We keep hearing from school clubs that enter skills contests: they want a robot that comes ready built, so the pupils can spend their time on programming. So I want a small wheeled contest robot with a servo arm and four trays. It follows the 20 mm black line on the mat, recognises a prop, picks it up, stows it and unloads it somewhere else. Props weigh up to 50 g, measure 30 to 50 mm across and stand on the floor, as much as 200 mm beyond the robot's front edge. It should cross 2 m of mat in about 3 seconds, and 4 mm mat seams mustn't stop it.

It travels in a foam-lined case with 280 x 280 mm of room and 175 mm of height, and a twelve-year-old carries it, so keep it under 2 kg. It has to run from an 11.1 V pack, because the clubs have the chargers, and last half an hour of steady use. Pupils will lean on it: 30 N from a hand on a tray mustn't break anything. The teacher needs one control that stops everything at once.

We'd build about 200 a year and sell at a middle price, so it can't feel like a toy, but it can't be lavish either. We're a small maker of school robotics. We can only pay for small tools, nothing for a piece bigger than a hand, and one person puts each robot together at a bench with hand tools.

The designer's answer:

**What the contest asks of the arm and the wheels**

The arm must put a 50 g prop into any of four trays and pick one up 200 mm beyond the front edge. The worst case for joints and balance is the stretched arm with a prop in the claw. The worst case for the structure is 30 N on the outer part of a tray. The case allows 175 mm of height, so the arm has to fold: standing straight up, its wrist alone would be 342 mm above the floor.

**Four trays on one circle**

A row of four 66 mm trays across the tail would be 264 mm wide and would fit the case. But the outer trays would lie about 135° from straight ahead, and a 240° servo turns only 120° each way. I put the trays on a circle round the arm's axis instead, at 95 and 94 mm radius, 60° and 115° to each side. One lowering motion then serves all four, and only the base angle changes. Two gaps in each tray's walls, 20 mm in front and 26 mm at the rear, let the 13 mm fingers in.

All four floors are 52 mm square, since a 50 mm prop wouldn't stand on 42 mm. The rear rims flare to 66 mm. In front such rims would run 1 mm into their neighbours, so those flare to 60 mm, which leaves 3 mm between them and still catches a 50 mm prop that comes down 3.6 mm off centre.

The front trays reach 88 mm ahead of the axis and the omni wheels 102 mm, so the grip must get to 302 mm. Links of 115 and 120 mm and a claw 73.5 mm ahead of the wrist give 308.5 mm. The shoulder is 107 mm up, and with the arm level the fingertips hang 1.5 mm above the floor.

**Staying upright with the arm out**

With the arm's weight taken on its turning axis, I estimate the centre of mass 25 mm behind that axis. At full reach the arm's moment is 0.92 N m, which moves an 18 N robot's centre of mass by 0.92 / 18 = 51 mm.

Two driven wheels and one central ball caster would be cheapest. With the arm stretched 60° to the side, the centre of mass lies 44 mm off the centre line, where that support triangle is 53 mm wide on each side. That just stands, but 30 N on a front tray's front corner presses 85 mm outside the triangle: 30 x 0.085 = 2.55 N m, against 18 x 0.057 = 1.03 N m that hold the robot down even with the arm drawn in. It tips. Two omni wheels on the same 196 mm track give 98 mm, and they still roll sideways when the robot turns.

They stand under the front trays, 72 mm ahead of the arm's axis and 133 mm ahead of the drive axle. At full reach the centre of mass is then 72 + 25 - 51 = 46 mm behind their axle. That gives 18 x 0.046 = 0.83 N m against 30 x 0.0165 = 0.50 N m from a hand on a front tray's front corner. On a shorter chassis, with the axle 26 mm ahead of the arm's, the hand would have 1.88 N m against none and tip the robot forward. The 215 g battery goes to the very tail as a counterweight.

**Driving**

Each drive wheel has a 12 V gearmotor: 280 rpm on 60 mm wheels is 0.88 m/s. Rated torque gives 2 x 0.2 / 0.03 = 13 N of thrust. Tyres carrying 13 N would need a grip coefficient of 1 to pass that on, so grip sets the limit. The chassis is one bent sheet whose flanges locate motors and axles.

Seven sensors at 12 mm pitch look down at the line, so a 20 mm line under the row always covers at least one. Each has its own well, which reaches to 6 mm above the floor.

**Five joints, three types of servo**

I count a third of stall torque as steady. With the forearm at 180 g, the head at 160 g and the upper arm at 50 g (estimates):

- Shoulder: 9.81 x (0.05 x 0.057 + 0.18 x 0.165 + 0.16 x 0.285 + 0.05 x 0.308) = 0.92 N m. A 1.96 N m servo gives 0.65 steady and fails; a 3.43 N m servo gives 1.14.
- Elbow: 9.81 x (0.18 x 0.05 + 0.16 x 0.17 + 0.05 x 0.19) = 0.45 N m, against 0.65 from a 1.96 N m servo. The wrist needs far less, but shares that type.
- Base and claw take a shorter 0.98 N m servo.

The base servo shouldn't carry the arm's tipping moment. Over the 10.5 mm that guide its shaft, 0.92 N m becomes a pair of 88 N forces. A thin 50 x 65 x 7 bearing takes it over a 57.5 mm ball circle, as 16 N. The servo's horn has no centre screw and floats 0.5 mm on its spline, so the bearing alone sets the height.

The arm's plates are 2 mm aluminium. PETG is some thirty times less stiff and would sag at the grip. Idlers opposite the horns support the shoulder, elbow and wrist on both sides.

**A claw that keeps the prop centred**

With one fixed finger, a 30 mm and a 50 mm prop would sit 10 mm apart and land off centre in the tray. So two fingers move together, through toothed sectors with axes 30 mm apart. Steady grip is 0.33 / (2 x 0.051) = 3.2 N per finger, and a 50 g prop between upright fingers then needs a friction coefficient of only 0.08. On a 50 mm prop the fingers slope outward by 10°, which raises that to tan 10° + 0.08 = 0.26, still modest for a rubbery finger. The fingers are soft and ribbed, so they wrap round odd shapes. The camera sits in the head above them and looks forward.

**What gets a tool and what doesn't**

At 200 a year the large or shapely pieces are filament printed in PETG: decks, trays, turret, fork, head and claw frame. The trays print floor down, and their flared walls need no support. Chassis, arm plates and brackets are laser cut from 5052 sheet, bent where needed and anodised. The sectors are laser cut from acetal. Couplings, axles and the finger bush are turned.

Moulds go to small pieces. The 24 rollers and 8 omni halves per robot make 4,800 and 1,600 a year. Hubs, tyres and fingers follow at 400 each. The controller's base and cover are the hardest to justify at 200, but the cover needs thin keys that spring back after every press. At 96 x 64 mm it is about the largest moulded piece.

**Power, leads and the stop**

A three-cell 2600 mAh pack feeds a 15 A fuse and one rocker. The seven drives stall at 12.2 A together; with the electronics I allow 12.7 A. The rocker cuts every drive.

Four leads cross the base turn in a free loop 100 mm long, where the ends of travel need 90. Three go on to the upper arm in a loop of 118 mm, where the arm right forward needs 110. The servos have no brakes, so the folded wrist fork rests on the ends of the upper arm's plates, and the parked elbow holds nothing. Shoulder and wrist then carry less than 0.1 N m each, which gear friction has to hold; to be tested.

**Building and mending it**

Motors, wheels, battery cradle and line board go on the chassis first. The rear deck comes ready with its controller, then the middle deck with base servo, bearing and trays. Turret and shoulder follow, then forearm and head, which are both built aside. The battery slides in from behind; its plug comes up through the deck before the switch board covers the way. Changing the pack therefore means undoing the strap, two screws and the board's plugs, but it charges in place through its own plug.

**Check against the brief**

One change called for below is not yet in the model: it has nothing that slows the arm's fall.

- Case, 280 x 280 x 175: met. Folded it is 254 wide, about 260 long and 155 high, leads included.
- Under 2 kg: open. The design figure is 1.85 kg, to which whatever slows the arm's fall still adds; the first unit must be weighed with it.
- 50 g at full reach: met on estimated masses; the shoulder is the tightest, at 0.92 of 1.14 N m.
- 200 mm beyond the front edge: met in reach as drawn, 308.5 - 102 = 206.5 mm; the balance out there is to be tested. At full reach the centre of mass is 46 mm behind the omni axle by estimated masses, and the tyres carry 18 x 46 / 133 = 6.2 N. The robot draws its arm in before it drives. Leaning over the back, the grip must stay ahead of the drive axle, or it sits down on its tail; software has to guard that.
- Props of 30 to 50 mm: met. The claw opens to 116 mm between its tips, and all four trays have 52 mm floors.
- 2 m in 3 s: 2.3 x 12 / 11.1 = 2.5 s at the pack's voltage, plus the start; to be tested.
- 4 mm seams: they pass under the line sensors, which are 6 mm up. To climb one, a 30 mm wheel radius needs a grip coefficient of √(30² - 26²) / 26 = 0.58; to be tested.
- 20 mm line: met in sensor pitch; following it and recognising props are to be tested.
- 30 N on a tray: with the hand on a rear tray's outer rim, the side deck sees 6 x 30 x 47 / (46.6 x 3²) = 20 MPa if printed solid; PETG yields at about 45. With the hand on a rear tray's rear corner, a drive wheel takes 18 / 2 + 30 x 199 / 196 = 39 N, 18 mm from its motor's face, which is hard on the gearbox bearings; the motor's maker has to state what side load they bear. Both are to be tested, and so is the middle deck, which carries the side decks' posts. With the arm out at a pick, the robot stands up to this push on a front tray's front corner, with 0.83 against 0.50 N m by estimated masses; to be tested. A rear tray's rear corner lies 23 mm behind the drive axle. There 30 x 0.023 = 0.69 N m just beats the 18 x 0.036 = 0.65 N m that hold the front down, and the robot sits down on its tail; whether that harms anything is to be tested, and if it does, the tail needs a foot.
- 11.1 V: met, with three cells of 3.7 V. Whether the clubs' chargers fit the pack's plug, or need an adapter, has to be asked. Half an hour: the pack allows 2.6 / 0.5 = 5.2 A on average; to be tested.
- One stop: missed in part. The rocker cuts every drive, but a raised arm falls when power goes. Before release, shoulder and elbow need something that slows the fall when the power is off and doesn't load the servos when it is on. Its kind, its strength and its room beside the joints have to be worked out, and then tested by switching off with the stretched arm raised, since at full reach the fingertips hang only 1.5 mm up.
- Small tools: met in size; there are seven moulds. Hand tools: met, with screws, plugs, ties, press fits, glue for the display and inserts set with a soldering iron. Middle price: not costed.

design.py (build123d, millimetres) builds the pieces and their assembly, and ends with product, the parts list, where each made piece names the folder of its shop programs. Its other words: bodies: what moves as one, the first standing still; joins: how the copies of a body hold; joints: a tree, each at 0 in the pose drawn; stops: copies that meet at the end of a range; couples: gears, screws, belts and cables; rolls: how it runs on the floor; cables: drawn only; order: each copy with the way it comes from, and how far; show: about six seconds of the product at work; along: threaded on before the wire is fixed; limbs: a latch, tab or flap that bends as part of its piece; yearly: how many are made in a year; spec: the ratings, loads, sizes and flows of such a product; drives: what moves each axis; tools: tool points with their payload. Part 1 of 3:

FILE: design.py
"""Contest robot: a two-motor base with four trays and a five-servo arm. Origin on the floor under the arm's upright axis, +y to the rear."""
from math import acos, cos, degrees, pi, radians, sin, tan

from build123d import *


# ---- Holes and fasteners
M2_CLOSE, M2_CLEAR, M3_CLEAR, M3_COARSE, M4_CLEAR = 2.2, 2.4, 3.4, 3.6, 4.5
INSERT_D, INSERT_SHORT, INSERT_LONG = 4, 3, 4  # M3 heat-set inserts
PAN_HEADS = {2: (4, 1.6), 3: (5.6, 2.4), 4: (8, 3.1)}  # ISO 7045: diameter, height
NUTS = {2: (4, 1.6, 1.6), 3: (5.5, 2.4, 4), 4: (7, 3.2, 5)}  # across flats, plain height, height with nylon collar
SUNK_D, SUNK_H = 6.72, 1.86  # ISO 10642 M3
WASHER_D, WASHER_T = 7, 0.5  # ISO 7089 M3
POST_AF, POST_LONG, POST_SHORT, POST_STUD, POST_NECK = 5.5, 40, 8, 6, 0.75  # brass standoffs
LEAD_IN, DRAFT, PLUG_GRIP = 0.5, 1, 0.04
SLIP, MOULDED_SLIP, NIP = 0.3, 0.1, 0.4  # play of a printed and of a moulded seat; how far a clamped ring stands proud

# ---- Bus servo: the shaft is z, the tail lies at -x
SERVO_L, SERVO_W, SERVO_H, SERVO_NOSE = 40, 20, 41, 10
SERVO_FACE = SERVO_H / 2
SERVO_SEAMS = (7.5, -10)
SERVO_MOUNT, SERVO_TAP = 20, 6  # the mounting circle's centre behind the shaft, depth of its threads
SERVO_PORT_X, SERVO_PORT_Z = -5, -12.5
SMALL_L, SMALL_H, SMALL_PORT_X, SMALL_PORT_Z = 36, 26, -8.5, 0  # base and claw: the same face and output on a shorter case
BOLT_CIRCLE = 14  # four M2, on case, horn and idler
SPLINE_D, SPLINE_ROOT, SPLINE_TEETH, SPLINE_TOP = 5.9, 5.4, 25, 25  # 25-tooth servo spline
JOURNAL_D, JOURNAL_Z, OUTPUT_GEAR, STUB_D = 6, 10, (15, 4), 4.8
HORN_D, HORN_T, HORN_FACE, HORN_HUB, HORN_SEAT, HORN_EYE = 19, 4, 27, 9, 26, 7
PILOT_H, PILOT_PLAY, HUB_CLEAR = 1.5, 0.1, 11  # collars on horn, idler and case centre the eyes of what is screwed to them
IDLER_FLOAT, HORN_FLOAT = 0.6, 0.5  # end play of an idler on its stub; the base's horn stands this far off its spline's end

# ---- Chassis and decks
BASE_W, BASE_FRONT, BASE_REAR = 164, -84, 118
CHASSIS_Z, CHASSIS_T, CHASSIS_H = 10, 2, 36
FLOOR_Z = CHASSIS_Z + CHASSIS_T
DRIVER_HOLE = 6
CHASSIS_WINDOWS = [(45, 3, 44, 42), (46, 60, 48, 26)]  # x, y, width, length, on both sides
DECK_Z, DECK_T, DECK_R = FLOOR_Z + POST_LONG, 3, 4
DECK_TOP = DECK_Z + DECK_T
REAR_DECK_FRONT, MIDDLE_DECK_REAR, MIDDLE_DECK_FRONT = 50, 41, -54
MIDDLE_NOTCH = (35, 41, 30, 24)  # x, y, width, length
POWER_NOTCH = (12, 20)  # before the controller's power plug
REAR_DECK_WAYS = [(50.5, 93, 13, 20), (66, 64, 10, 6), (-66, 64, 10, 6)]
BATTERY_WAY = (-50.5, 96, 13, 14)  # under the switch board
REAR_POSTS = [(side * x, y) for x, y in ((43, 77.5), (58, 112)) for side in (1, -1)]
MIDDLE_POSTS = [(side * 58, y) for y in (-46, 33) for side in (1, -1)]
WING_Z, WING_IN, WING_Y, WING_SCREW = DECK_TOP + POST_SHORT, 49.5, (-54, 50), (56, -11.5)

# ---- Trays: distance from the arm's axis, angle behind the cross line, floor, rim, finger gap
REAR_TRAY, FRONT_TRAY = (94, 25, 52, 66, 26), (95, -30, 52, 60, 20)
TRAY_Z, TRAY_FLOOR, TRAY_WALL_H, TRAY_WALL, TRAY_ROOT = WING_Z + DECK_T, 5, 13, 1.4, 2
TRAY_SCREW = 14  # each side of the tray's centre
OVERALL_W = 254

# ---- Wheels
WHEEL_D, WHEEL_W, TRACK, DRIVE_Y, OMNI_Y = 60, 20, 196, 61, -72
AXLE_Z = WHEEL_D / 2
RIM_D, RIM_T, TYRE_R, TYRE_RIB, TYRE_GRIP, SPOKES, SPOKE_W, WHEEL_WEB = 50, 2.6, 2.5, 1, 1.2, 5, 6, 3
WHEEL_BOSS, WHEEL_RECESS = 18, 13
COUPLING_X, COUPLING_L, COUPLING_AF, COLLAR_D, COLLAR_L, GRUB_Z = 84, 18, 12, 11, 8, 4  # 12 mm wheel hexagon
MOTOR_D, MOTOR_GEARS, MOTOR_CAN, MOTOR_L, MOTOR_SCREWS = 25, 21, 31, 63, 17  # 25GA-370 gearmotor
MOTOR_BOSS, SHAFT_D, SHAFT_FLAT, SHAFT_L, MOTOR_PORT = 7, 4, 1.5, 12, 7
ROLLERS, ROLLER_D, ROLLER_L, ROLLER_PLAY, PIN_D, PIN_L = 6, 10, 16, 0.3, 2, 22
ROLLER_R = (WHEEL_D - ROLLER_D) / 2
OMNI_HALF, OMNI_SPOKE, OMNI_D, OMNI_CORE, OMNI_BOLTS, OMNI_TURN = 5.5, 4.5, 58.4, 37, 26, {1: -5, -1: 34}
OMNI_DOWELS, DOWEL_GRIP = 24, 0.04  # circle and press of the pins that line up a wheel's four halves
OMNI_BEARING, OMNI_POCKET, OMNI_WALL, OMNI_RECESS = (5, 11, 5), 4.5, 2.5, 1  # 685
CRUSH_RIBS, CRUSH_R, CRUSH = 6, 0.4, 0.08  # in a bearing's seat: count, radius, how far each is squeezed
OMNI_SPAN = 2 * (2 * OMNI_HALF - OMNI_POCKET + OMNI_BEARING[2])  # over both bearings
AXLE_AF, AXLE_HEX, AXLE_STEP, AXLE_THREAD, AXLE_RELIEF, AXLE_NECK = 8, 3.5, 6.6, 9, 1.5, 2.9
AXLE_D, AXLE_HOLE = OMNI_BEARING[0] - 0.02, 4.2
AXLE_SHOULDER = (TRACK - OMNI_SPAN - BASE_W) / 2
CLIP_D, CLIP_GROOVE, CLIP_T, GROOVE_W = 9, 4, 0.7, 0.8  # DIN 6799 4
AXLE_GROOVE = AXLE_SHOULDER + OMNI_SPAN + 0.5
AXLE_END = AXLE_GROOVE + 2.3

# ---- Battery
BATTERY, BATTERY_LEAD = (106, 35, 28), (-49.3, 14)  # the lead's place on the pack's front
BATTERY_Y = BASE_REAR - BATTERY[1] / 2  # at the very tail, where it balances the stretched arm
CRADLE_FLOOR, CRADLE_WALL, CRADLE_H, CRADLE_SCREW, CRADLE_FRONT, CRADLE_SIDE = 2.6, 2, 8, (61, -4), 72, 23
STRAP_W, STRAP_T = 16, 1

# ---- Arm
SLEW, SLEW_BALL, SLEW_BALLS = (50, 65, 7), 3.75, 28  # thin-section bearing
SLEW_Z, SLEW_LIP, SLEW_BOLTS, HUB_FLANGE = DECK_TOP + 4, 1.8, 69.6, 1.6
SLEW_TOP = SLEW_Z + SLEW[2]
TURRET_D, TURRET_T, TURRET_RIM = 74, 6.5, 2.2
TURRET_TOP = SLEW_TOP + TURRET_T
BRACKET_L, BRACKET_H, BRACKET_SCREWS = 38, 26, (22, 28)
SPIGOT_D, SPIGOT_BORE = 24, 19.4  # the hub's pilot for turret and bracket
SHOULDER_Z, UPPER_L, UPPER_RISE, FORE_L, FORE_RISE = 107, 115, 6, 120, 8
PLATE_T, PLATE_R = 2, 10.5
UPPER_SLOTS, UPPER_SLOT, UPPER_BRIDGE = 4, (16, 8), 6
TIE_W, TIE_T, ARM_LEAD = 2.5, 1, 1.3
TIE_POST, HARNESS = (12, 3), (9.8, 2.8)  # sections of a post and of the four leads tied behind it
BASE_TIE, TURRET_TIE = (MIDDLE_DECK_REAR, 76), (14.5, 90)  # y of the post's back, z of the tie
DECK_TIE_Y, DECK_TIE = 92, (13.6, 2.9)  # holds the motors' leads up under the rear deck: y, its loop's inside
WEB_T, WEB_DROP, WEB_FROM, WEB_TO, WEB_EARS = 1.5, 15, 24.5, 89.5, 13
WEB_CENTRE, WEB_LOBES, WEB_EYE, WEB_HOLES = 59, ((0, 13), (12.5, 20)), (-12.2, 8), (29.4, 48, 3)
WEB_SCREWS = (33, 57, 81)

# ---- Head, from the wrist's axis
HEAD_W, HEAD_TOP, HEAD_BOTTOM, HEAD_R, HEAD_SKIN, HEAD_WALL = 64, 16, -28.5, 2.5, 1.6, 2
FORK_IN, FORK_OUT, FORK_REACH, FORK_T, FORK_FILLET = 25.5, 31, 25, 4.5, 4
FORK_NOTCH, FORK_FLARE = (38, 24), (4, 1)
HEAD_REAR, HEAD_L = FORK_REACH + FORK_T, 45
HEAD_FRONT = HEAD_REAR + HEAD_L
HEAD_SCREWS = [(side * x, z) for x, z in ((17.5, 10), (27.5, -24)) for side in (1, -1)]
WINDOW_X, WINDOW_Y, WINDOW = 6.5, -50.5, (19, 28)
VENT_AT, VENT_D, HOOD_D, HOOD_H, HOOD_WALL = (3, -56), 16, 13, 8.5, 1.2  # under the window: the vent of the camera's pocket, the hood over the claw's plug
CAMERA, CAMERA_PROUD, CAMERA_Z, CAMERA_SCREWS, CAMERA_PORT, LENS_D = (56, 40, 16), 2, -8, (40, 20), -13, 14
CAMERA_BACK = HEAD_FRONT + CAMERA_PROUD - CAMERA[2]

# ---- Claw
CLAW_T, MODULE, TEETH, SECTOR_T, SECTOR_HUB, BACKLASH = 3, 2, 15, 5, 23, 0.3
CLAW_X, CLAW_Z = MODULE * TEETH / 2, HEAD_BOTTOM - CLAW_T - SERVO_W / 2
CLAW_Y = -(HEAD_REAR + CLAW_T + SERVO_FACE)
CLAW_SCREWS = [(side * 28, y) for y in (-41, -56) for side in (1, -1)]
CLAW_WINDOWS = [(-16, -44, 15, 26), (16, -66, 16, 9)]  # x, y, width, length
BUSH_D, BUSH_BORE, BUSH_PLAY, BUSH_FLANGE, BUSH_FLANGE_T = 6, 3.2, 0.2, 9, 1
BUSH_L, BUSH_JOURNAL = SECTOR_T + 2 * BUSH_PLAY, BUSH_D - 0.06  # runs in a reamed bore
FINGER_IN, FINGER_OUT, FINGER_TOP, FINGER_ROOT, FINGER_TIP, FINGER_W = 1, 17, -17, -26, -64, 13
FINGER_TIP_T, FINGER_SKIN, FINGER_RIB, FINGER_CELL, FINGER_CELLS = 3, 1.8, 1.4, 6, 5
FINGER_SCREWS = [(x, (FINGER_TOP + FINGER_ROOT) / 2) for x in (5, 13)]

# ---- Controller and boards
CASE, CASE_Y, CASE_R, CASE_WALL, CASE_WAIST, CASE_SCREWS, CASE_SEAT = (96, 64, 19), 84, 7, 1.5, (1.2, 36), (82, 50), 13
CASE_ROOF, DIMPLE_Y, DIMPLE_D = CASE[2] - CASE_WALL, 29.6, 1.8
CASE_LIP, CASE_RIB, CASE_ROOT, CASE_BOSS, HEAD_WELL, FIELD_WELL = 2, 1.2, 0.4, 6, 6, 7
PCB_T, MAIN_BOARD, MAIN_Z = 1.6, (90, 60), 4
MAIN_TOP = MAIN_Z + PCB_T
PITCH, ROWS, FIELD_X, PIN_SIDE, STRIP_H, PIN_OUT, JUMPER_H = 2.54, 13, 39, 0.64, 6.5, 6, 12  # 2.54 pin headers
STRIPS = ("yellow", "white", "red", "black")  # from the middle outward: second signal, signal, 5 V, ground
FIELD = (len(STRIPS) * PITCH + 1.4, ROWS * PITCH + 1.4)
DISPLAY, DISPLAY_Y, DISPLAY_VIEW = (60, 42.7, 2.4), 7, (49, 37)
DISPLAY_PORT_Y, DISPLAY_LEDGE = -12, 0.6  # the ledge holds the display's glass below the keys' stroke
DISPLAY_TOP = CASE_ROOF - DISPLAY_LEDGE
KEY_IN, KEY_OUT, KEY_TIP, KEY_ROOT, KEY_CORNER = 26.8, 32.4, 18, 29, (3, 1.3)  # the right key, a tongue of the cover
KEY_GAP, KEY_T, KEY_AT, KEY_STEM, BUTTON_H = 1, 1, (31.4, 20.4), 1.9, 1.6  # the stem ends 0.2 over its button
VENTS_AT, VENT_PITCH = (32.5, -23.5), 3.2
BUZZER_AT, BUZZER_D, BUZZER_H = (21.5, -21.5), 14, 7
# Length, width, depth: JST PA (3-pin), JST PH (4-pin, 6-pin), XT30 (power), and the switch board's two-pole sockets
SOCKETS = {"3-pin": (8, 5.3, 7), "4-pin": (10, 4.8, 6), "6-pin": (14, 4.8, 6), "Power": (10.2, 5.2, 10.7), "Inlet": (8, 5.7, 6), "Outlet": (7.6, 5, 7)}
PLUG_OUT = {"3-pin": 1.5, "4-pin": 1.5, "6-pin": 1.5, "Power": 7, "Inlet": 3.4, "Outlet": 1.2}
INLET_CHEEK, INLET_TAB = 1.5, (5, 2, 2.4)  # the inlet's plug: the walls round its leads, and the tab that it is pulled by
SOCKET_WALL, SOCKET_PITCH, MOUTH_Y = 0.6, 2, 31.5
POWER_X, BUS_X, MOTOR_X, SPARE_X, USB, MIC_AT = -26, (-13, -3.5, 6), 13.5, 28.7, (8.2, 4.5), (31.6, -24.6)
POWER_AT, POWER_PITCH, LYING_LEG, ROCKER_PITCH, ROCKER_LEG = (POWER_X, 13.1 - MOUTH_Y), 5, 1.9, 7, 2.2
INLET_PITCH, INLET_LEG, OUTLET_PITCH, OUTLET_LEG = 3.5, 1.5, 2.5, 1.1
BOARD_Z = DECK_TOP + 3
SWITCH_AT, SWITCH_BOARD, SWITCH_HOLES = (-61.5, 100), (26, 38), (19.5, 30)
ROCKER_AT, OUTLET_AT, INLET_AT = (-4.1, 3.2), (10.3, 3.4), (5, -8.3)
OUTLETS = [(OUTLET_AT[0], OUTLET_AT[1] + end * SOCKETS["Outlet"][0] / 2) for end in (-1, 1)]  # end to end
SWITCH_NOTCH = ((14.5, INLET_AT[1]), 8)  # centre and diameter of the way down for the battery's lead
ROCKER, ROCKER_BODY, ROCKER_TILT = (21, 15, 2), (18.9, 12.7, 12.5), 10
LAMP_AT, LAMP_BOARD, LAMP_X, LAMP_PORT, LINK_X, LINK, LAMP_D, LAMP_H = (64.5, 112), (32, 16), 9, -5, -11.8, (7.6, 13, 7), 10, 13
LINK_Y = -0.5
LAMP_SPACERS, LAMP_SPACER_D = [(1.5, 2.5), (12.5, -4.5)], 4.4
LINE_AT, LINE_BOARD, LINE_HOLES, LINE_PORT, LINE_Z = (0, -36), (88, 30), [(39, 10), (-39, 10)], (26, 10), FLOOR_Z + 4
CHANNELS, CHANNEL_PITCH, CELL_Y, LIGHT_Y = 7, 12, -6.5, -12
SHROUD, SHROUD_Y, SHROUD_Z, CELL_WELL, LIGHT_WELL, BAFFLE_H = (85, 12.2), -8.9, 6, (6.2, 5), (9, 3.8), 4.6

UP = (Align.CENTER, Align.CENTER, Align.MIN)
DOWN = (Align.CENTER, Align.CENTER, Align.MAX)
SIDES = (1, -1)


def polar(radius, angle):
    return radius * cos(radians(angle)), radius * sin(radians(angle))


def frame(origin=(0, 0, 0), z=(0, 0, 1), x=None):
    return Plane(origin, x_dir=x, z_dir=z).location


def grid(width, length):
    return [(sx * width / 2, sy * length / 2) for sy in (-1, 1) for sx in (-1, 1)]


def bolts(x=0, y=0):
    return [(x + dx, y + dy) for dx, dy in (polar(BOLT_CIRCLE / 2, a) for a in (0, 90, 180, 270))]


def shifted(origin, points):
    return [(origin[0] + x, origin[1] + y) for x, y in points]


def tray_screws(tray):
    """Where a right-hand tray is held: the inner point stands on a post."""
    return [polar(tray[0] + offset, tray[1]) for offset in (-TRAY_SCREW, TRAY_SCREW)]


WING_POSTS = [WING_SCREW, tray_screws(REAR_TRAY)[0], tray_screws(FRONT_TRAY)[0]]
SWITCH_SCREWS = shifted(SWITCH_AT, grid(*SWITCH_HOLES)[:2])
SLEW_SCREWS = [polar(SLEW_BOLTS / 2, angle) for angle in (45, 135, 225, 315)]
DRIVER_HOLES = [(side * x, y) for x, y in WING_POSTS[1:] for side in SIDES]
BRACKET_BOLTS = bolts(0, SHOULDER_Z - SERVO_MOUNT - TURRET_TOP)[:3]  # the fourth would lie too near the bend
CRADLE_SCREWS = [(side * CRADLE_SCREW[0], BATTERY_Y + CRADLE_SCREW[1]) for side in SIDES]
THREE_BOLTS = [bolts(-SERVO_MOUNT)[k] for k in (0, 1, 3)]  # on a servo's face, all but the one at the tail


def drafted(outline, start, end, angle=DRAFT):
    """A moulded prism that has this outline at the height start, and narrows toward the height end."""
    with BuildPart() as prism:
        with BuildSketch(Plane.XY.offset(start)):
            add(outline)
        extrude(amount=abs(end - start), taper=angle)
        if end < start:
            mirror(about=Plane.XY.offset(start), mode=Mode.REPLACE)
    return prism.part


def drafted_pin(diameter, start, end, angle=DRAFT):
    with BuildSketch() as outline:
        Circle(diameter / 2)
    return drafted(outline.sketch, start, end, angle)


def channel(width, height, wall, start, end):
    """A U of bent sheet along y, its underside on z = 0, bent at one thickness."""
    with BuildPart() as part:
        with BuildSketch(Plane.XZ.offset(-end)) as section:
            Rectangle(width, height, align=(Align.CENTER, Align.MIN))
            fillet(section.vertices().group_by(Axis.Y)[0], 2 * wall)
            with Locations((0, wall)):
                RectangleRounded(width - 2 * wall, 2 * height, wall, align=(Align.CENTER, Align.MIN), mode=Mode.SUBTRACT)
        extrude(amount=end - start)
    return part.part


def tie_post(tie, zero, foot):
    """An upright with a waist for a cable tie; zero: the height of the piece's origin"""
    edge, waist, grip = TIE_POST[0] / 2, HARNESS[0] / 2, TIE_W / 2 + SLIP
    flare, z = edge - waist, tie[1] - zero
    head = z + grip + flare + 1
    half = [(edge, foot), (edge, z - grip - flare), (waist, z - grip), (waist, z + grip), (edge, z + grip + flare), (edge, head), (edge - LEAD_IN, head + LEAD_IN)]
    with BuildPart() as post:
        with BuildSketch(Plane.XZ.offset(-tie[0])):
            Polygon(*half, *[(-x, y) for x, y in reversed(half)], align=None)
        extrude(amount=TIE_POST[1])
    return post.part


def spigot_outline(play=0):
    """The turret hub's pilot, and the key behind it"""
    with BuildSketch() as outline:
        Circle((SPIGOT_D - SLIP + play) / 2)
        Rectangle(TIE_POST[0] + play, TURRET_TIE[0] + play / 2, align=(Align.CENTER, Align.MIN))
    return outline.sketch


# ================================================================ Base
def make_chassis():
    """The flanges carry motors and omni axles"""
    with BuildPart() as chassis:
        add(channel(BASE_W, CHASSIS_H, CHASSIS_T, BASE_FRONT, BASE_REAR))
        chamfer(chassis.edges().filter_by(Axis.X).group_by(Axis.Z)[-1], 14)
        with BuildSketch():
            with Locations(*REAR_POSTS, *MIDDLE_POSTS, *CRADLE_SCREWS, *shifted(LINE_AT, LINE_HOLES)):
                Circle(M3_CLEAR / 2)
            with Locations(*DRIVER_HOLES):
                Circle(DRIVER_HOLE / 2)  # a driver reaches the side decks' screws from below
            with Locations((0, LINE_AT[1] + SHROUD_Y)):
                RectangleRounded(SHROUD[0] + 2 * SLIP, SHROUD[1] + 2 * SLIP, 1)
            with Locations((0, BATTERY_Y - BATTERY[1] / 2 - STRAP_T)):
                SlotOverall(STRAP_W + 4, 3 * STRAP_T)
            for x, y, width, length in CHASSIS_WINDOWS:
                with Locations((x, y), (-x, y)):
                    RectangleRounded(width, length, 6)
        extrude(amount=CHASSIS_T, mode=Mode.SUBTRACT)
        with BuildSketch(Plane.YZ):
            with Locations((DRIVE_Y, AXLE_Z - CHASSIS_Z)):
                Circle(MOTOR_BOSS / 2 + 0.15)
                with GridLocations(MOTOR_SCREWS, 0, 2, 1):
                    Circle(M3_CLEAR / 2)
            with Locations((OMNI_Y, AXLE_Z - CHASSIS_Z)):
                Circle(AXLE_HOLE / 2)
        extrude(amount=BASE_W, both=True, mode=Mode.SUBTRACT)
    return chassis.part


def make_line_shroud():
    """Carries the line board (z = 0) and reaches through the chassis: each photocell looks down a well of its own, behind a baffle from its lamps"""
    depth = LINE_Z - SHROUD_Z
    with BuildPart() as shroud:
        with BuildSketch():
            RectangleRounded(*LINE_BOARD, 1)
            with Locations((0, SHROUD_Y + SHROUD[1] / 2)):
                Rectangle(2 * LINE_HOLES[0][0] - 10, LINE_BOARD[1], align=(Align.CENTER, Align.MIN), mode=Mode.SUBTRACT)
            with Locations(*LINE_HOLES):
                Circle(M3_CLEAR / 2, mode=Mode.SUBTRACT)
        extrude(amount=FLOOR_Z - LINE_Z)
        with BuildSketch():
            with Locations((0, SHROUD_Y)):
                RectangleRounded(*SHROUD, 1)
        extrude(amount=-depth)
        chamfer(shroud.faces().sort_by(Axis.Z)[0].edges(), LEAD_IN)
        with GridLocations(CHANNEL_PITCH, 0, CHANNELS, 1):
            with Locations((0, CELL_Y)):
                Box(*CELL_WELL, depth, align=DOWN, mode=Mode.SUBTRACT)
            with Locations((0, LIGHT_Y)):
                Box(*LIGHT_WELL, depth, align=DOWN, mode=Mode.SUBTRACT)
            with Locations((0, (CELL_Y + LIGHT_Y) / 2, -BAFFLE_H)):
                Box(CELL_WELL[0], CELL_Y - LIGHT_Y, depth, align=DOWN, mode=Mode.SUBTRACT)
    return shroud.part


def make_rear_deck():
    boss_top = BOARD_Z - DECK_Z
    with BuildPart() as deck:
        with BuildSketch():
            with Locations((0, (REAR_DECK_FRONT + BASE_REAR) / 2)):
                RectangleRounded(BASE_W, BASE_REAR - REAR_DECK_FRONT, DECK_R)
            for x, y, width, length in (*REAR_DECK_WAYS, BATTERY_WAY):
                with Locations((x, y)):
                    RectangleRounded(width, length, 0.5, mode=Mode.SUBTRACT)
        extrude(amount=DECK_T)
        with BuildSketch():  # bosses and a rest under the switch board
            with Locations(*SWITCH_SCREWS):
                Circle(3.6)
            with Locations((SWITCH_AT[0] - SWITCH_HOLES[0] / 2 + 2, SWITCH_AT[1] + 10)):
                SlotOverall(9, 3)
        extrude(amount=boss_top)
        with BuildSketch():
            with Locations(*SWITCH_SCREWS, *shifted((0, CASE_Y), grid(*CASE_SCREWS))):
                Circle(INSERT_D / 2)
            with Locations(*shifted(LAMP_AT, LAMP_SPACERS)):
                Circle(M2_CLEAR / 2)
        extrude(amount=boss_top, mode=Mode.SUBTRACT)
        with Locations((0, DECK_TIE_Y, DECK_T)):  # the tie lies in a groove under the controller
            Box(DECK_TIE[0], TIE_W + 2 * SLIP, TIE_T + 0.2, align=DOWN, mode=Mode.SUBTRACT)
            with GridLocations(DECK_TIE[0] + TIE_T + 2 * SLIP, 0, 2, 1):
                Box(TIE_T + 2 * SLIP, TIE_W + 2 * SLIP, DECK_T, align=DOWN, mode=Mode.SUBTRACT)
        with Locations(*[(x, y, DECK_T) for x, y in REAR_POSTS]):
            CounterSinkHole(M3_CLEAR / 2, SUNK_D / 2, counter_sink_angle=90)
    return deck.part


def make_middle_deck():
    outside = SLEW[1]
    seat, top, r = SLEW_Z - DECK_Z, SLEW_TOP - NIP - DECK_Z, (outside + SLIP) / 2
    with BuildPart() as deck:
        with BuildSketch():
            with Locations((0, (MIDDLE_DECK_REAR + MIDDLE_DECK_FRONT) / 2)):
                RectangleRounded(BASE_W, MIDDLE_DECK_REAR - MIDDLE_DECK_FRONT, DECK_R)
            with Locations(MIDDLE_NOTCH[:2]):
                RectangleRounded(*MIDDLE_NOTCH[2:], 2, mode=Mode.SUBTRACT)
            with Locations((POWER_X, MIDDLE_DECK_REAR)):
                RectangleRounded(*POWER_NOTCH, 2, mode=Mode.SUBTRACT)
        extrude(amount=DECK_T)
        add(tie_post(BASE_TIE, DECK_Z, 0))
        with BuildSketch(Plane.XZ):  # seat of the turret's bearing
            Polygon((outside / 2 - SLEW_LIP, 0), (TURRET_D / 2, 0), (TURRET_D / 2, top), (r + 0.3, top), (r, top - 0.3), (r, seat), (outside / 2 - SLEW_LIP, seat), align=None)
        revolve(axis=Axis.Z)
        with Locations(*[(x, y, top) for x, y in SLEW_SCREWS]):
            Hole(M2_CLEAR / 2)
        with BuildSketch():
            Circle(HORN_D / 2 + LEAD_IN)
            with Locations(*[(y, -x) for x, y in THREE_BOLTS]):
                Circle(M2_CLEAR / 2)
            with Locations(*MIDDLE_POSTS, *[(side * x, y) for x, y in WING_POSTS for side in SIDES]):
                Circle(M3_CLEAR / 2)
        extrude(amount=DECK_T, mode=Mode.SUBTRACT)
    return deck.part


def make_side_deck():
    """Carries two trays; turned over, it is the left one."""
    with BuildPart() as deck:
        with BuildSketch():
            with Locations((WING_IN, WING_Y[0])):
                Rectangle(BASE_W / 2 - WING_IN, WING_Y[1] - WING_Y[0], align=(Align.MIN, Align.MIN))
            for radius, angle, floor, _, _ in (REAR_TRAY, FRONT_TRAY):
                with Locations(polar(radius, angle)):
                    RectangleRounded(floor - 2, floor - 2, DECK_R, rotation=angle)
            with Locations(WING_SCREW, *tray_screws(REAR_TRAY), *tray_screws(FRONT_TRAY)):
                Circle(M3_CLEAR / 2, mode=Mode.SUBTRACT)
        extrude(amount=DECK_T)
    return deck.part


def tray_body(floor, rim, gap):
    """A flared tray, x pointing away from the arm; the claw's fingers pass through the two gaps."""
    top, flare = TRAY_FLOOR + TRAY_WALL_H, (rim - 2 * TRAY_ROOT - floor) / TRAY_WALL_H
    with BuildPart() as tray:
        for z, side in ((0, rim - flare * top), (top, rim)):
            with BuildSketch(Plane.XY.offset(z)):
                Rectangle(side, side)
        loft(ruled=True)
        for z, side in ((TRAY_FLOOR, floor), (top, rim - 2 * TRAY_WALL)):
            with BuildSketch(Plane.XY.offset(z)):
                Rectangle(side, side)
        loft(ruled=True, mode=Mode.SUBTRACT)
        with Locations((0, 0, TRAY_FLOOR)):
            Box(gap, 2 * rim, top, align=UP, mode=Mode.SUBTRACT)
        with GridLocations(2 * TRAY_SCREW, 0, 2, 1):
            Cylinder(INSERT_D / 2, INSERT_SHORT + 0.8, align=UP, mode=Mode.SUBTRACT)
    return tray.part


def make_front_tray():
    return tray_body(*FRONT_TRAY[2:])


def make_right_rear_tray():
    radius, angle = REAR_TRAY[:2]
    with BuildPart() as tray:
        add(tray_body(*REAR_TRAY[2:]))
        edge = OVERALL_W / 2 - polar(radius, angle)[0]  # the outermost corner is clipped to the robot's width
        split(bisect_by=Plane((*polar(edge, -angle), 0), z_dir=(*polar(1, -angle), 0)), keep=Keep.BOTTOM)
    return tray.part


def make_left_rear_tray():
    with BuildPart() as tray:
        add(make_right_rear_tray())
        mirror(about=Plane.XZ, mode=Mode.REPLACE)
    return tray.part


def make_battery_cradle():
    """Open behind: the pack slides in between the side walls, up to the front wall"""
    length, front = BATTERY[0] + 2 * SLIP, -BATTERY[1] / 2
    ears = shifted((0, -BATTERY_Y), CRADLE_SCREWS)
    with BuildPart() as cradle:
        with BuildSketch():
            RectangleRounded(length, BATTERY[1], 1)
            with Locations((0, CRADLE_SCREW[1])):
                SlotCenterToCenter(2 * CRADLE_SCREW[0], 9)  # ears, so that no screw lies under the cells
            with Locations(*ears):
                Circle(M3_CLEAR / 2, mode=Mode.SUBTRACT)
        extrude(amount=CRADLE_FLOOR)
        chamfer(cradle.edges().filter_by(Axis.X).group_by(Axis.Y)[-1].sort_by(Axis.Z)[-1], 1)
        with BuildSketch() as walls:
            with Locations((0, front + 1)), GridLocations(length + CRADLE_WALL, 0, 2, 1):
                Rectangle(CRADLE_WALL, CRADLE_SIDE, align=(Align.CENTER, Align.MIN))
            chamfer([v for v in walls.vertices().group_by(Axis.Y)[-1] if abs(v.X) < length / 2 + 1], 1)
            with Locations((0, front)):
                Rectangle(CRADLE_FRONT, CRADLE_WALL, align=(Align.CENTER, Align.MAX))
                Rectangle(STRAP_W + 2, CRADLE_WALL, align=(Align.CENTER, Align.MAX), mode=Mode.SUBTRACT)
        extrude(amount=CRADLE_H)
    return cradle.part


# ================================================================ Wheels
def wheel_room():
    """The hub's inside, down to its web"""
    return drafted_pin(RIM_D - 2 * RIM_T, WHEEL_W, WHEEL_WEB)


def make_wheel_hub():
    """z = 0 is the outer face; the groove in the rim takes the tyre's rib"""
    seat = TRACK / 2 + WHEEL_W / 2 - COUPLING_X - COUPLING_L
    boss, r, middle = seat + COUPLING_L - COLLAR_L - 1, RIM_D / 2, WHEEL_W / 2
    with BuildPart() as hub:
        with BuildSketch(Plane.XZ) as section:
            Polygon((0, 0), (r, 0), (r, middle - 2 * TYRE_RIB), (r - TYRE_RIB, middle), (r, middle + 2 * TYRE_RIB), (r, WHEEL_W), (0, WHEEL_W), align=None)
            chamfer([v for v in section.vertices().group_by(Axis.X)[-1] if abs(v.Y - middle) > middle - 1], LEAD_IN)
        revolve(axis=Axis.Z)
        add(wheel_room(), mode=Mode.SUBTRACT)
        add(drafted_pin(WHEEL_BOSS, WHEEL_WEB, boss))
        fillet(hub.edges().filter_by(GeomType.CIRCLE).filter_by_position(Axis.Z, WHEEL_WEB - 0.1, WHEEL_WEB + 0.1), 1)
        with BuildSketch(mode=Mode.PRIVATE) as windows:
            Circle(r - RIM_T - 2)
            Circle(COUPLING_AF, mode=Mode.SUBTRACT)
            with PolarLocations(RIM_D / 3, SPOKES):
                Rectangle(RIM_D / 2, SPOKE_W, mode=Mode.SUBTRACT)
            fillet(windows.vertices(), 2)
        for window in windows.faces():
            add(drafted(window, 0, WHEEL_WEB), mode=Mode.SUBTRACT)
        with BuildSketch(mode=Mode.PRIVATE) as socket:
            RegularPolygon((COUPLING_AF + SLIP) / 2, 6, major_radius=False)
        add(drafted(socket.sketch, boss, seat, 0.6), mode=Mode.SUBTRACT)
        chamfer(hub.faces().filter_by_position(Axis.Z, boss - 0.1, boss + 0.1).filter_by(Plane.XY)[0].inner_wires()[0].edges(), LEAD_IN)
        add(drafted_pin(WHEEL_RECESS, 0, seat - WHEEL_WEB), mode=Mode.SUBTRACT)
        fillet(hub.edges(Select.LAST).filter_by(GeomType.CIRCLE).sort_by(Axis.Z)[-1], 1)
        Cylinder(M4_CLEAR / 2, seat, align=UP, mode=Mode.SUBTRACT)
    return hub.part


def make_tyre():
    seat = (RIM_D - TYRE_GRIP) / 2
    with BuildPart() as tyre:
        with BuildSketch(Plane.XZ) as section:
            Polygon((seat, -WHEEL_W / 2), (WHEEL_D / 2, -WHEEL_W / 2), (WHEEL_D / 2, WHEEL_W / 2), (seat, WHEEL_W / 2),
                    (seat, 2 * TYRE_RIB), (seat - TYRE_RIB, 0), (seat, -2 * TYRE_RIB), align=None)
            fillet(section.vertices().group_by(Axis.X)[-1], TYRE_R)
        revolve(axis=Axis.Z)
    return tyre.part


def make_wheel_coupling():
    """Reamed for the motor's shaft from z = 0, tapped M4 from the hexagon's end"""
    corner = COUPLING_AF / 2 / cos(radians(30))
    with BuildPart() as coupling:
        with BuildSketch(Plane.XZ):
            Polygon((SHAFT_D / 2, 0), (COLLAR_D / 2 - LEAD_IN, 0), (COLLAR_D / 2, LEAD_IN), (COLLAR_D / 2, COLLAR_L), (corner + 0.1, COLLAR_L),
                    (corner + 0.1, COUPLING_L - (corner + 0.1 - COLLAR_D / 2)), (COLLAR_D / 2, COUPLING_L), (SHAFT_D / 2, COUPLING_L), align=None)
        revolve(axis=Axis.Z)
        with BuildSketch():
            RegularPolygon(COUPLING_AF / 2, 6, major_radius=False)
        extrude(amount=COUPLING_L, mode=Mode.INTERSECT)
        with BuildSketch(Plane.XZ):
            with Locations((0, GRUB_Z)):
                Circle(3 / 2)  # tapped M3 for the set screw
        extrude(amount=-COLLAR_D, mode=Mode.SUBTRACT)
    return coupling.part


def omni_hollows():
    """What is cored out of a half's joint face: the pins' beds and a pocket round the bolts' bosses"""
    with BuildPart() as hollows:
        with BuildSketch() as pockets:
            Circle(OMNI_CORE / 2 - OMNI_WALL)
            Circle(OMNI_BEARING[1] / 2 + OMNI_WALL, mode=Mode.SUBTRACT)
            with PolarLocations(OMNI_BOLTS / 2 + 2, 4):
                SlotCenterToCenter(4, 2 * M3_CLEAR, mode=Mode.SUBTRACT)
            fillet([v for v in pockets.vertices() if Vector(v).length > OMNI_BOLTS / 2 + 2], 1.2)
        extrude(amount=OMNI_HALF - OMNI_WALL, taper=DRAFT)
        with PolarLocations(ROLLER_R, ROLLERS):
            Cylinder((PIN_D + MOULDED_SLIP) / 2, PIN_L + 0.4, rotation=(90, 0, 0))
    return hollows.part


def make_omni_half():
    """Two halves, face to face at z = 0, shut in one row's pins; the second row is turned by one bolt."""
    with BuildPart() as half:
        with BuildSketch():
            Circle(OMNI_D / 2)
        extrude(amount=OMNI_SPOKE, taper=DRAFT)
        fillet(half.edges().filter_by(GeomType.CIRCLE).sort_by(Axis.Z)[-1], 2.5)
        Cylinder(OMNI_CORE / 2, OMNI_HALF, align=UP)
        with BuildSketch():
            with PolarLocations(ROLLER_R + ROLLER_D / 2 - 0.6, ROLLERS):
                RectangleRounded(2 * ROLLER_D, ROLLER_L + 2 * ROLLER_PLAY, 1.5)
        extrude(amount=OMNI_HALF, taper=-DRAFT, mode=Mode.SUBTRACT)
        with Locations((0, 0, OMNI_HALF)):
            CounterSinkHole((OMNI_BEARING[1] + MOULDED_SLIP) / 2, OMNI_BEARING[1] / 2 + 0.35, OMNI_POCKET, 20)
            CounterSinkHole(OMNI_BEARING[1] / 2 - 0.8, OMNI_BEARING[1] / 2 - 0.5, OMNI_HALF, 6)
        with Locations((0, 0, OMNI_HALF - OMNI_POCKET)), PolarLocations(OMNI_BEARING[1] / 2 - CRUSH + CRUSH_R, CRUSH_RIBS):
            Cylinder(CRUSH_R, OMNI_POCKET - 2, align=UP)
        with BuildSketch(Plane.XY.offset(OMNI_HALF - OMNI_RECESS)):  # holds a locknut, or takes a screw's head
            with PolarLocations(OMNI_BOLTS / 2, 4):
                RegularPolygon((NUTS[3][0] + SLIP) / 2, 6, major_radius=False)
        extrude(amount=OMNI_RECESS, taper=-DRAFT, mode=Mode.SUBTRACT)
        with BuildSketch():
            with PolarLocations(OMNI_BOLTS / 2, 4):
                Circle(M3_CLEAR / 2)
        extrude(amount=OMNI_HALF, taper=-DRAFT, mode=Mode.SUBTRACT)
        with BuildSketch():  # a dowel bites into six flats, and the plastic gives way into the corners
            with PolarLocations(OMNI_DOWELS / 2, 4, 45):
                RegularPolygon((PIN_D - DOWEL_GRIP) / 2, 6, major_radius=False)
        extrude(amount=OMNI_HALF, mode=Mode.SUBTRACT)
        with Locations((0, 0, OMNI_HALF)), PolarLocations(OMNI_DOWELS / 2, 4, 45):
            Cone(PIN_D / 2 - 0.1, PIN_D / 2 + 0.3, 0.7, align=DOWN, mode=Mode.SUBTRACT)
        add(omni_hollows(), mode=Mode.SUBTRACT)
    return half.part


def make_omni_roller():
    """Its crown lies on the wheel's circle."""
    end = (AXLE_Z**2 - (ROLLER_L / 2) ** 2) ** 0.5 - ROLLER_R
    bore = PIN_D / 2 + 0.1
    with BuildPart() as roller:
        with BuildSketch(Plane.XZ) as section:
            with BuildLine():
                ThreePointArc((end, -ROLLER_L / 2), (ROLLER_D / 2, 0), (end, ROLLER_L / 2))
                Polyline((end, ROLLER_L / 2), (bore, ROLLER_L / 2), (bore, -ROLLER_L / 2), (end, -ROLLER_L / 2))
            make_face()
            fillet(section.vertices().group_by(Axis.X)[-1], 0.6)
        revolve(axis=Axis.Z)
    return roller.part


def make_omni_axle():
    """z = 0 seats on the chassis; M4 inward, the bearings' journal outward"""
    r, tip = AXLE_D / 2, 0.4
    with BuildPart() as axle:
        with BuildSketch(Plane.XZ):
            Polygon((0, -AXLE_THREAD), (2 - LEAD_IN, -AXLE_THREAD), (2, LEAD_IN - AXLE_THREAD), (2, -AXLE_RELIEF), (AXLE_NECK / 2, -AXLE_RELIEF), (AXLE_NECK / 2, 0),
                    (AXLE_AF, 0), (AXLE_AF, AXLE_HEX), (AXLE_STEP / 2, AXLE_HEX), (AXLE_STEP / 2, AXLE_SHOULDER), (r, AXLE_SHOULDER),
                    (r, AXLE_GROOVE), (CLIP_GROOVE / 2, AXLE_GROOVE), (CLIP_GROOVE / 2, AXLE_GROOVE + GROOVE_W), (r, AXLE_GROOVE + GROOVE_W),
                    (r, AXLE_END - tip), (r - tip, AXLE_END), (0, AXLE_END), align=None)
        revolve(axis=Axis.Z)
        with BuildSketch():
            RegularPolygon(AXLE_AF / 2, 6, major_radius=False)
        extrude(amount=AXLE_END, both=True, mode=Mode.INTERSECT)
    return axle.part


# ================================================================ Arm
def make_turret_hub():
    """z = 0 is the bearing's underside. The turret's screws clamp the inner ring on this flange; the bearing alone sets the height"""
    bore, _, width = SLEW
    top, horn, r, rim = width - NIP, DECK_Z - SERVO_FACE + HORN_FACE + HORN_FLOAT - SLEW_Z, (bore - SLIP) / 2, (HORN_D + SLIP) / 2
    spigot = TURRET_TOP + PLATE_T - SLEW_Z
    with BuildPart() as hub:
        with BuildSketch(Plane.XZ):
            Polygon(((HORN_EYE + SLIP) / 2, horn), (rim, horn), (rim, 0.3 - HUB_FLANGE), (rim + 0.3, -HUB_FLANGE), (bore / 2 + SLEW_LIP, -HUB_FLANGE), (bore / 2 + SLEW_LIP, 0),
                    (r, 0), (r, top - LEAD_IN), (r - LEAD_IN, top), ((HORN_EYE + SLIP) / 2, top), align=None)
        revolve(axis=Axis.Z)
        with BuildSketch(Plane.XY.offset(top)):
            add(spigot_outline())
            Circle(SPIGOT_BORE / 2, mode=Mode.SUBTRACT)
        extrude(amount=spigot - top)
        chamfer(hub.faces().sort_by(Axis.Z)[-1].outer_wire().edges(), LEAD_IN)
        add(tie_post(TURRET_TIE, SLEW_Z, top))
        with Locations((0, 0, top)):
            with Locations(*bolts()):
                Cylinder(M2_CLEAR / 2, top - horn, align=DOWN, mode=Mode.SUBTRACT)
            with Locations(*grid(*BRACKET_SCREWS)):
                Hole(INSERT_D / 2, INSERT_LONG + 1)
    return hub.part


def make_bearing_clamp():
    """Holds the outer ring down in the deck"""
    with BuildPart() as clamp:
        with BuildSketch():
            Circle(TURRET_D / 2)
            Circle(SLEW[1] / 2 - SLEW_LIP, mode=Mode.SUBTRACT)
            with Locations(*SLEW_SCREWS):
                Circle(M2_CLEAR / 2, mode=Mode.SUBTRACT)
        extrude(amount=PLATE_T)
    return clamp.part


def make_turret():
    """z = 0 bears on the bearing's inner ring; the rim roofs the clamp ring."""
    top, boss = TURRET_TOP - SLEW_TOP, SLEW[0] / 2 + SLEW_LIP
    with BuildPart() as turret:
        with BuildSketch(Plane.XZ):
            Polygon((0, 0), (boss, 0), (boss, top - TURRET_RIM), (TURRET_D / 2, top - TURRET_RIM), (TURRET_D / 2, top - LEAD_IN),
                    (TURRET_D / 2 - LEAD_IN, top), (0, top), align=None)
        revolve(axis=Axis.Z)
        extrude(spigot_outline(SLIP), amount=top, mode=Mode.SUBTRACT)
        chamfer(turret.faces().sort_by(Axis.Z)[0].inner_wires()[0].edges(), LEAD_IN)
        with Locations(*[(x, y, top) for x, y in grid(*BRACKET_SCREWS)]):
            Hole(M3_COARSE / 2)  # ISO 273 coarse: the spigot locates the turret
    return turret.part


def make_shoulder_bracket():
    """Holds the shoulder servo upright by both faces; its chamfered case slides in with play, which the screws take up"""
    with BuildPart() as bracket:
        add(channel(SERVO_H + SLIP + 2 * PLATE_T, BRACKET_H, PLATE_T, -BRACKET_L / 2, BRACKET_L / 2))
        with BuildSketch(Plane.YZ) as cheek:
            Polygon((-BRACKET_L / 2, 0), (BRACKET_L / 2, 0), (BRACKET_L / 2, 10), (PLATE_R, BRACKET_H), (-PLATE_R, BRACKET_H), (-BRACKET_L / 2, 10), align=None)
            fillet(cheek.vertices().group_by(Axis.Y)[-1], 3)
            with Locations(*BRACKET_BOLTS):
                Circle(M2_CLOSE / 2, mode=Mode.SUBTRACT)
        extrude(amount=SERVO_H, both=True, mode=Mode.INTERSECT)
        with BuildSketch():
            add(spigot_outline(SLIP))
            with Locations(*grid(*BRACKET_SCREWS)):
                Circle(M3_CLEAR / 2)
        extrude(amount=PLATE_T, mode=Mode.SUBTRACT)
    return bracket.part


def make_upper_arm_plate():
    with BuildPart() as plate:
        with BuildSketch():
            with Locations((UPPER_L / 2, 0)):
                SlotCenterToCenter(UPPER_L, 2 * PLATE_R)
                with GridLocations(UPPER_SLOT[0] + UPPER_BRIDGE, 0, UPPER_SLOTS, 1):
                    SlotOverall(*UPPER_SLOT, mode=Mode.SUBTRACT)  # lightening slots
            with Locations((0, 0), (UPPER_L, 0)):
                Circle(HORN_EYE / 2, mode=Mode.SUBTRACT)
            with Locations(*bolts(), *bolts(UPPER_L)):
                Circle(M2_CLOSE / 2, mode=Mode.SUBTRACT)
        extrude(amount=PLATE_T)
    return plate.part

def make_forearm_plate():
    """x runs from the elbow to the wrist; both servos are screwed between two of these."""
    tail, nose, slope = SERVO_NOSE - SERVO_L - 0.5, FORE_L + PLATE_R, WEB_DROP - PLATE_R
    with BuildPart() as plate:
        with BuildSketch() as outline:
            Polygon((tail, PLATE_R), (tail, -PLATE_R), (WEB_FROM - 2 * slope, -PLATE_R), (WEB_FROM, -WEB_DROP), (WEB_TO, -WEB_DROP),
                    (WEB_TO + 2 * slope, -PLATE_R), (nose, -PLATE_R), (nose, PLATE_R), align=None)
            fillet(outline.vertices(), 3)
            with Locations((0, 0), (FORE_L, 0)):
                Circle(HUB_CLEAR / 2, mode=Mode.SUBTRACT)
            with Locations(*bolts(-SERVO_MOUNT), *bolts(FORE_L - SERVO_MOUNT)):
                Circle(M2_CLOSE / 2, mode=Mode.SUBTRACT)
            with Locations(*[(x, 0) for x in WEB_SCREWS]):
                Circle(M2_CLEAR / 2, mode=Mode.SUBTRACT)
        extrude(amount=PLATE_T)
    return plate.part


def make_forearm_web():
    """A channel between the forearm plates; y runs from the elbow to the wrist."""
    top, ear = WEB_DROP + PLATE_R, WEB_DROP - PLATE_R + 3
    with BuildPart() as web:
        add(channel(SERVO_H, top, WEB_T, WEB_EARS, WEB_TO))
        with BuildSketch(Plane.YZ) as flange:
            Polygon((WEB_FROM, 0), (WEB_TO, 0), (WEB_TO, top), (WEB_EARS, top), (WEB_EARS, ear + 4), (WEB_FROM, ear), align=None)
            fillet([v for v in flange.vertices() if v.Y > ear - 1], 2)
            with Locations(*[(y, WEB_DROP) for y in WEB_SCREWS]):
                Circle(2 / 2, mode=Mode.SUBTRACT)  # tapped M2
        extrude(amount=SERVO_H, both=True, mode=Mode.INTERSECT)
        with BuildSketch() as holes:
            for y, diameter in WEB_LOBES:
                with Locations((0, WEB_CENTRE + y)):
                    Circle(diameter / 2)
            fillet([v for v in holes.vertices() if WEB_CENTRE + 1 < v.Y < WEB_CENTRE + WEB_LOBES[1][0] - 1], 3)
            with Locations((0, WEB_CENTRE)):
                with Locations((WEB_EYE[0], 0)):
                    Circle(WEB_EYE[1] / 2)
                with GridLocations(*WEB_HOLES[:2], 2, 2):
                    Circle(WEB_HOLES[2] / 2)
        extrude(amount=WEB_T, mode=Mode.SUBTRACT)
    return web.part


# ================================================================ Head and claw
def head_block(start, length):
    """The head's rounded section, from start ahead of the wrist."""
    with BuildPart() as block:
        with BuildSketch(Plane.XZ.offset(start)) as section:
            with Locations((0, (HEAD_TOP + HEAD_BOTTOM) / 2)):
                Rectangle(HEAD_W, HEAD_TOP - HEAD_BOTTOM)
            fillet(section.vertices().group_by(Axis.Y)[-1], HEAD_R)
        extrude(amount=length)
    return block.part


def make_wrist_fork():
    """The undersides of its arms are the folded arm's rest: they lie on the ends of the upper arm's plates."""
    nose, wrist = polar(HEAD_TOP, 40), Vector(polar(UPPER_L, UPPER_RISE)) + Vector(polar(FORE_L, 180 - FORE_RISE))
    rest = wrist.Y - ((HEAD_TOP + PLATE_R) ** 2 - wrist.X**2) ** 0.5
    slot, way = HORN_FACE + SLIP, HORN_EYE / 2 + PILOT_PLAY
    with BuildPart() as fork:
        with BuildSketch(Plane.YZ):  # the arms' ends are round, and run out in a slope to the top face
            with Locations((0, -rest / 2)):
                SlotCenterToCenter(rest, 2 * HEAD_TOP, rotation=90)
            Polygon((0, -HEAD_TOP - rest), nose, (HEAD_TOP * tan(radians(25)), HEAD_TOP), (-FORK_REACH, HEAD_TOP), (-FORK_REACH, -HEAD_TOP - rest), align=None)
        extrude(amount=FORK_OUT, both=True)
        chamfer([e for face in fork.faces().filter_by(Plane.YZ) for e in face.edges() if e.center().Y > 0.1 - FORK_REACH], 1)
        with BuildSketch() as room:
            with Locations((0, -FORK_REACH)):
                Rectangle(2 * FORK_IN, 2 * FORK_REACH, align=(Align.CENTER, Align.MIN))
            fillet(room.vertices().group_by(Axis.Y)[0], FORK_FILLET)
        extrude(amount=HEAD_W, both=True, mode=Mode.SUBTRACT)
        add(head_block(FORK_REACH, FORK_T))
        with BuildSketch(Plane.YZ.offset(-HORN_FACE)):  # horn and idler slide in from behind, with play that the idler's float takes up
            Circle(HORN_D / 2 + 0.2)
            Polygon((0, -HORN_D / 2 - 0.2), (HEAD_TOP + 1, -HORN_D / 2 - 2), (HEAD_TOP + 1, HORN_D / 2 + 2), (0, HORN_D / 2 + 0.2), align=None)
        extrude(amount=HORN_FACE + slot, mode=Mode.SUBTRACT)
        with BuildSketch():  # the slots' lead-in
            Polygon((slot, HEAD_TOP - FORK_FLARE[0]), (slot + FORK_FLARE[1], HEAD_TOP), (-HORN_FACE - FORK_FLARE[1], HEAD_TOP), (-HORN_FACE, HEAD_TOP - FORK_FLARE[0]), align=None)
        extrude(amount=HORN_D / 2 + 1, both=True, mode=Mode.SUBTRACT)
        with BuildSketch(Plane.YZ):  # way and seat for their pilots
            Circle(way)
            Polygon((0, -way), (HEAD_TOP + 1, -way - 2), (HEAD_TOP + 1, way + 2), (0, way), align=None)
        extrude(amount=slot + PILOT_H + 0.1, both=True, mode=Mode.SUBTRACT)
        with BuildSketch(Plane.YZ):
            with PolarLocations(BOLT_CIRCLE / 2, 4, 45):
                Circle(M2_CLEAR / 2)
        extrude(amount=FORK_OUT, both=True, mode=Mode.SUBTRACT)
        with BuildSketch(Plane.XZ.offset(FORK_REACH)):
            with Locations(*HEAD_SCREWS):
                Circle(M3_CLEAR / 2)
            with Locations((0, HEAD_BOTTOM)):
                RectangleRounded(FORK_NOTCH[0], 2 * FORK_NOTCH[1], 4)  # way for the leads
        extrude(amount=FORK_T, mode=Mode.SUBTRACT)
    return fork.part


def make_head_housing():
    """Open behind and below; the camera sits in a pocket in its front, which a round vent opens to the window."""
    inside, rail = HEAD_W / 2 - HEAD_SKIN, 6.9
    room = CAMERA_BACK - HEAD_WALL - HEAD_REAR
    with BuildPart() as housing:
        add(head_block(HEAD_REAR, HEAD_L))
        with BuildSketch(Plane.XZ.offset(HEAD_REAR)):  # rails along the lower edges take the inserts
            half = [(inside - rail, HEAD_BOTTOM), (inside - rail, HEAD_BOTTOM + 8.5), (inside, HEAD_BOTTOM + 9 + rail), (inside, HEAD_TOP - HEAD_SKIN)]
            Polygon(*half, *[(-x, z) for x, z in reversed(half)], align=None)
        extrude(amount=room, mode=Mode.SUBTRACT)
        with BuildSketch(Plane.XZ.offset(HEAD_REAR)):
            with Locations(*HEAD_SCREWS[:2]):
                Circle(4)
                Rectangle(8, 5, align=(Align.CENTER, Align.MIN))
        extrude(amount=INSERT_LONG + 2.5)
        with BuildSketch(Plane.XZ.offset(HEAD_REAR)):
            with Locations(*HEAD_SCREWS):
                Circle(INSERT_D / 2)
        extrude(amount=INSERT_LONG + 1, mode=Mode.SUBTRACT)
        with Locations(*[(x, y, HEAD_BOTTOM) for x, y in CLAW_SCREWS]):
            Cylinder(INSERT_D / 2, INSERT_LONG + 2, align=UP, mode=Mode.SUBTRACT)
        with BuildSketch(Plane.XZ.offset(CAMERA_BACK)):
            with Locations((0, CAMERA_Z + CAMERA[1] / 2 + 0.3)):
                RectangleRounded(CAMERA[0] + 0.6, 2 * CAMERA[1], 2, align=(Align.CENTER, Align.MAX))
        extrude(amount=CAMERA[2], mode=Mode.SUBTRACT)
        with BuildSketch(Plane.XZ.offset(CAMERA_BACK)):
            with Locations(*shifted((0, CAMERA_Z), grid(*CAMERA_SCREWS))):
                Circle(M2_CLEAR / 2)
            with Locations((CAMERA_PORT, CAMERA_Z)):
                RectangleRounded(SOCKETS["4-pin"][0] + 1, SOCKETS["4-pin"][1] + 1, 0.5)
        extrude(amount=-HEAD_WALL, mode=Mode.SUBTRACT)
        with Locations((WINDOW_X, WINDOW_Y, HEAD_TOP)):
            Box(*WINDOW, HEAD_SKIN, align=DOWN, mode=Mode.SUBTRACT)
        with Locations((*VENT_AT, HEAD_BOTTOM)):
            Cylinder(VENT_D / 2, HEAD_TOP - HEAD_SKIN - HEAD_BOTTOM, align=UP, mode=Mode.SUBTRACT)
    return housing.part


def make_claw_frame():
    """Closes the head from below and holds the claw's servo by its face"""
    tail, hood = -CLAW_X - 7, (CLAW_X + SMALL_PORT_X, CLAW_Y)
    with BuildPart() as claw:
        with BuildSketch(Plane.XY.offset(HEAD_BOTTOM)):
            with Locations((0, -(FORK_REACH + HEAD_FRONT + HEAD_WALL) / 2)):
                RectangleRounded(HEAD_W, HEAD_FRONT + HEAD_WALL - FORK_REACH, HEAD_WALL)
            with Locations(*CLAW_SCREWS):
                Circle(M3_CLEAR / 2, mode=Mode.SUBTRACT)
            for x, y, width, length in CLAW_WINDOWS:
                with Locations((x, y)):
                    RectangleRounded(width, length, 3, mode=Mode.SUBTRACT)
        extrude(amount=-CLAW_T)
        with Locations((*hood, HEAD_BOTTOM)):  # a round hood shields the servo's plug under the head's window; the lead slides in by a slit from the left
            add(make_domed(HOOD_D, HOOD_H, HOOD_D / 2 - 0.1))
            with Locations((0, 0, -CLAW_T)):
                add(make_domed(HOOD_D - 2 * HOOD_WALL, CLAW_T + HOOD_H - HOOD_WALL, HOOD_D / 2 - HOOD_WALL - 0.1), mode=Mode.SUBTRACT)
                Box(hood[0] - CLAW_WINDOWS[0][0], ARM_LEAD + 2 * SLIP, CLAW_T + HOOD_H - 1.7, align=(Align.MAX, Align.CENTER, Align.MIN), mode=Mode.SUBTRACT)
        with BuildSketch(Plane.XZ.offset(-CLAW_Y + SERVO_FACE)) as wall:
            with Locations((tail, HEAD_BOTTOM)):
                Rectangle(CLAW_X - HORN_D / 2 - LEAD_IN - tail, CLAW_T + SERVO_W + 0.5, align=(Align.MIN, Align.MAX))
            fillet(wall.vertices().group_by(Axis.Y)[0], 3)
            with Locations(*shifted((CLAW_X, CLAW_Z), THREE_BOLTS)):
                Circle(M2_CLEAR / 2, mode=Mode.SUBTRACT)
        extrude(amount=CLAW_T)
        with BuildSketch(Plane.XZ.offset(-CLAW_Y + SERVO_FACE)):  # the idle finger's post
            with Locations((-CLAW_X, CLAW_Z)):
                Circle(5.5)
                Rectangle(11, HEAD_BOTTOM - CLAW_Z, align=(Align.CENTER, Align.MIN))
        extrude(amount=HORN_FACE - SERVO_FACE - BUSH_PLAY)
        with BuildSketch(Plane.XZ.offset(-CLAW_Y + SERVO_FACE)):
            with Locations((-CLAW_X, CLAW_Z)):
                Circle(INSERT_D / 2)
        extrude(amount=HORN_FACE, mode=Mode.SUBTRACT)
    return claw.part


def sector_body(first, count):
    """A finger's lever, pointing to -y, with involute teeth (20 deg) on its -x side; first: the first tooth's angle from the line of centres, in pitches."""
    pitch_r = MODULE * TEETH / 2
    base, root, tip = pitch_r * cos(radians(20)), pitch_r - 1.25 * MODULE, pitch_r + MODULE
    involute = lambda r: degrees(tan(acos(base / r)) - acos(base / r))
    half = lambda r: degrees((pi * MODULE - BACKLASH) / 4 / pitch_r) + involute(pitch_r) - involute(r)
    with BuildSketch() as tooth:
        with BuildLine():
            for side in SIDES:
                ThreePointArc(*[polar(r, side * half(r)) for r in (base, pitch_r, tip)])
                Line(polar(root - 1, side * (half(base) + 1)), polar(base, side * half(base)))
            Line(polar(tip, half(tip)), polar(tip, -half(tip)))
            Line(polar(root - 1, half(base) + 1), polar(root - 1, -half(base) - 1))
        make_face()
    with BuildPart() as sector:
        with BuildSketch() as outline:
            Polygon((FINGER_IN, FINGER_ROOT), (FINGER_OUT, FINGER_ROOT), (FINGER_OUT, FINGER_TOP), (SECTOR_HUB / 2, 0), (-4, 0), (-4, -root), (FINGER_IN, FINGER_TOP - 2), align=None)
            fillet(outline.vertices().group_by(Axis.Y)[0], 2)
            Circle(root)
            with PolarLocations(0, count, 180 + first * 360 / TEETH, count * 360 / TEETH):
                add(tooth.sketch)
            fillet([v for v in outline.vertices() if abs(Vector(v).length - root) < 0.01 and v.X < -root / 3], 0.3 * MODULE)
            with Locations(*FINGER_SCREWS):
                Circle(M3_CLEAR / 2, mode=Mode.SUBTRACT)
        extrude(amount=SECTOR_T)
    return sector.part


def make_driven_sector():
    with BuildPart() as sector:
        add(sector_body(-2, 4))
        with Locations((0, 0, SECTOR_T)):
            Hole(HORN_EYE / 2)
            with Locations(*bolts()):
                Hole(M2_CLEAR / 2)
    return sector.part


def make_idle_sector():
    with BuildPart() as sector:
        add(sector_body(-2.5, 5))
        with Locations((0, 0, SECTOR_T)):
            Hole(BUSH_D / 2)
        mirror(about=Plane.YZ, mode=Mode.REPLACE)
    return sector.part


def make_finger_bush():
    """Clamped to the claw frame; the idle sector turns on it"""
    with BuildPart() as bush:
        with BuildSketch(Plane.XZ):
            Polygon((BUSH_BORE / 2, 0), (BUSH_JOURNAL / 2 - 0.3, 0), (BUSH_JOURNAL / 2, 0.3), (BUSH_JOURNAL / 2, BUSH_L), (BUSH_FLANGE / 2, BUSH_L),
                    (BUSH_FLANGE / 2, BUSH_L + BUSH_FLANGE_T), (BUSH_BORE / 2, BUSH_L + BUSH_FLANGE_T), align=None)
        revolve(axis=Axis.Z)
    return bush.part
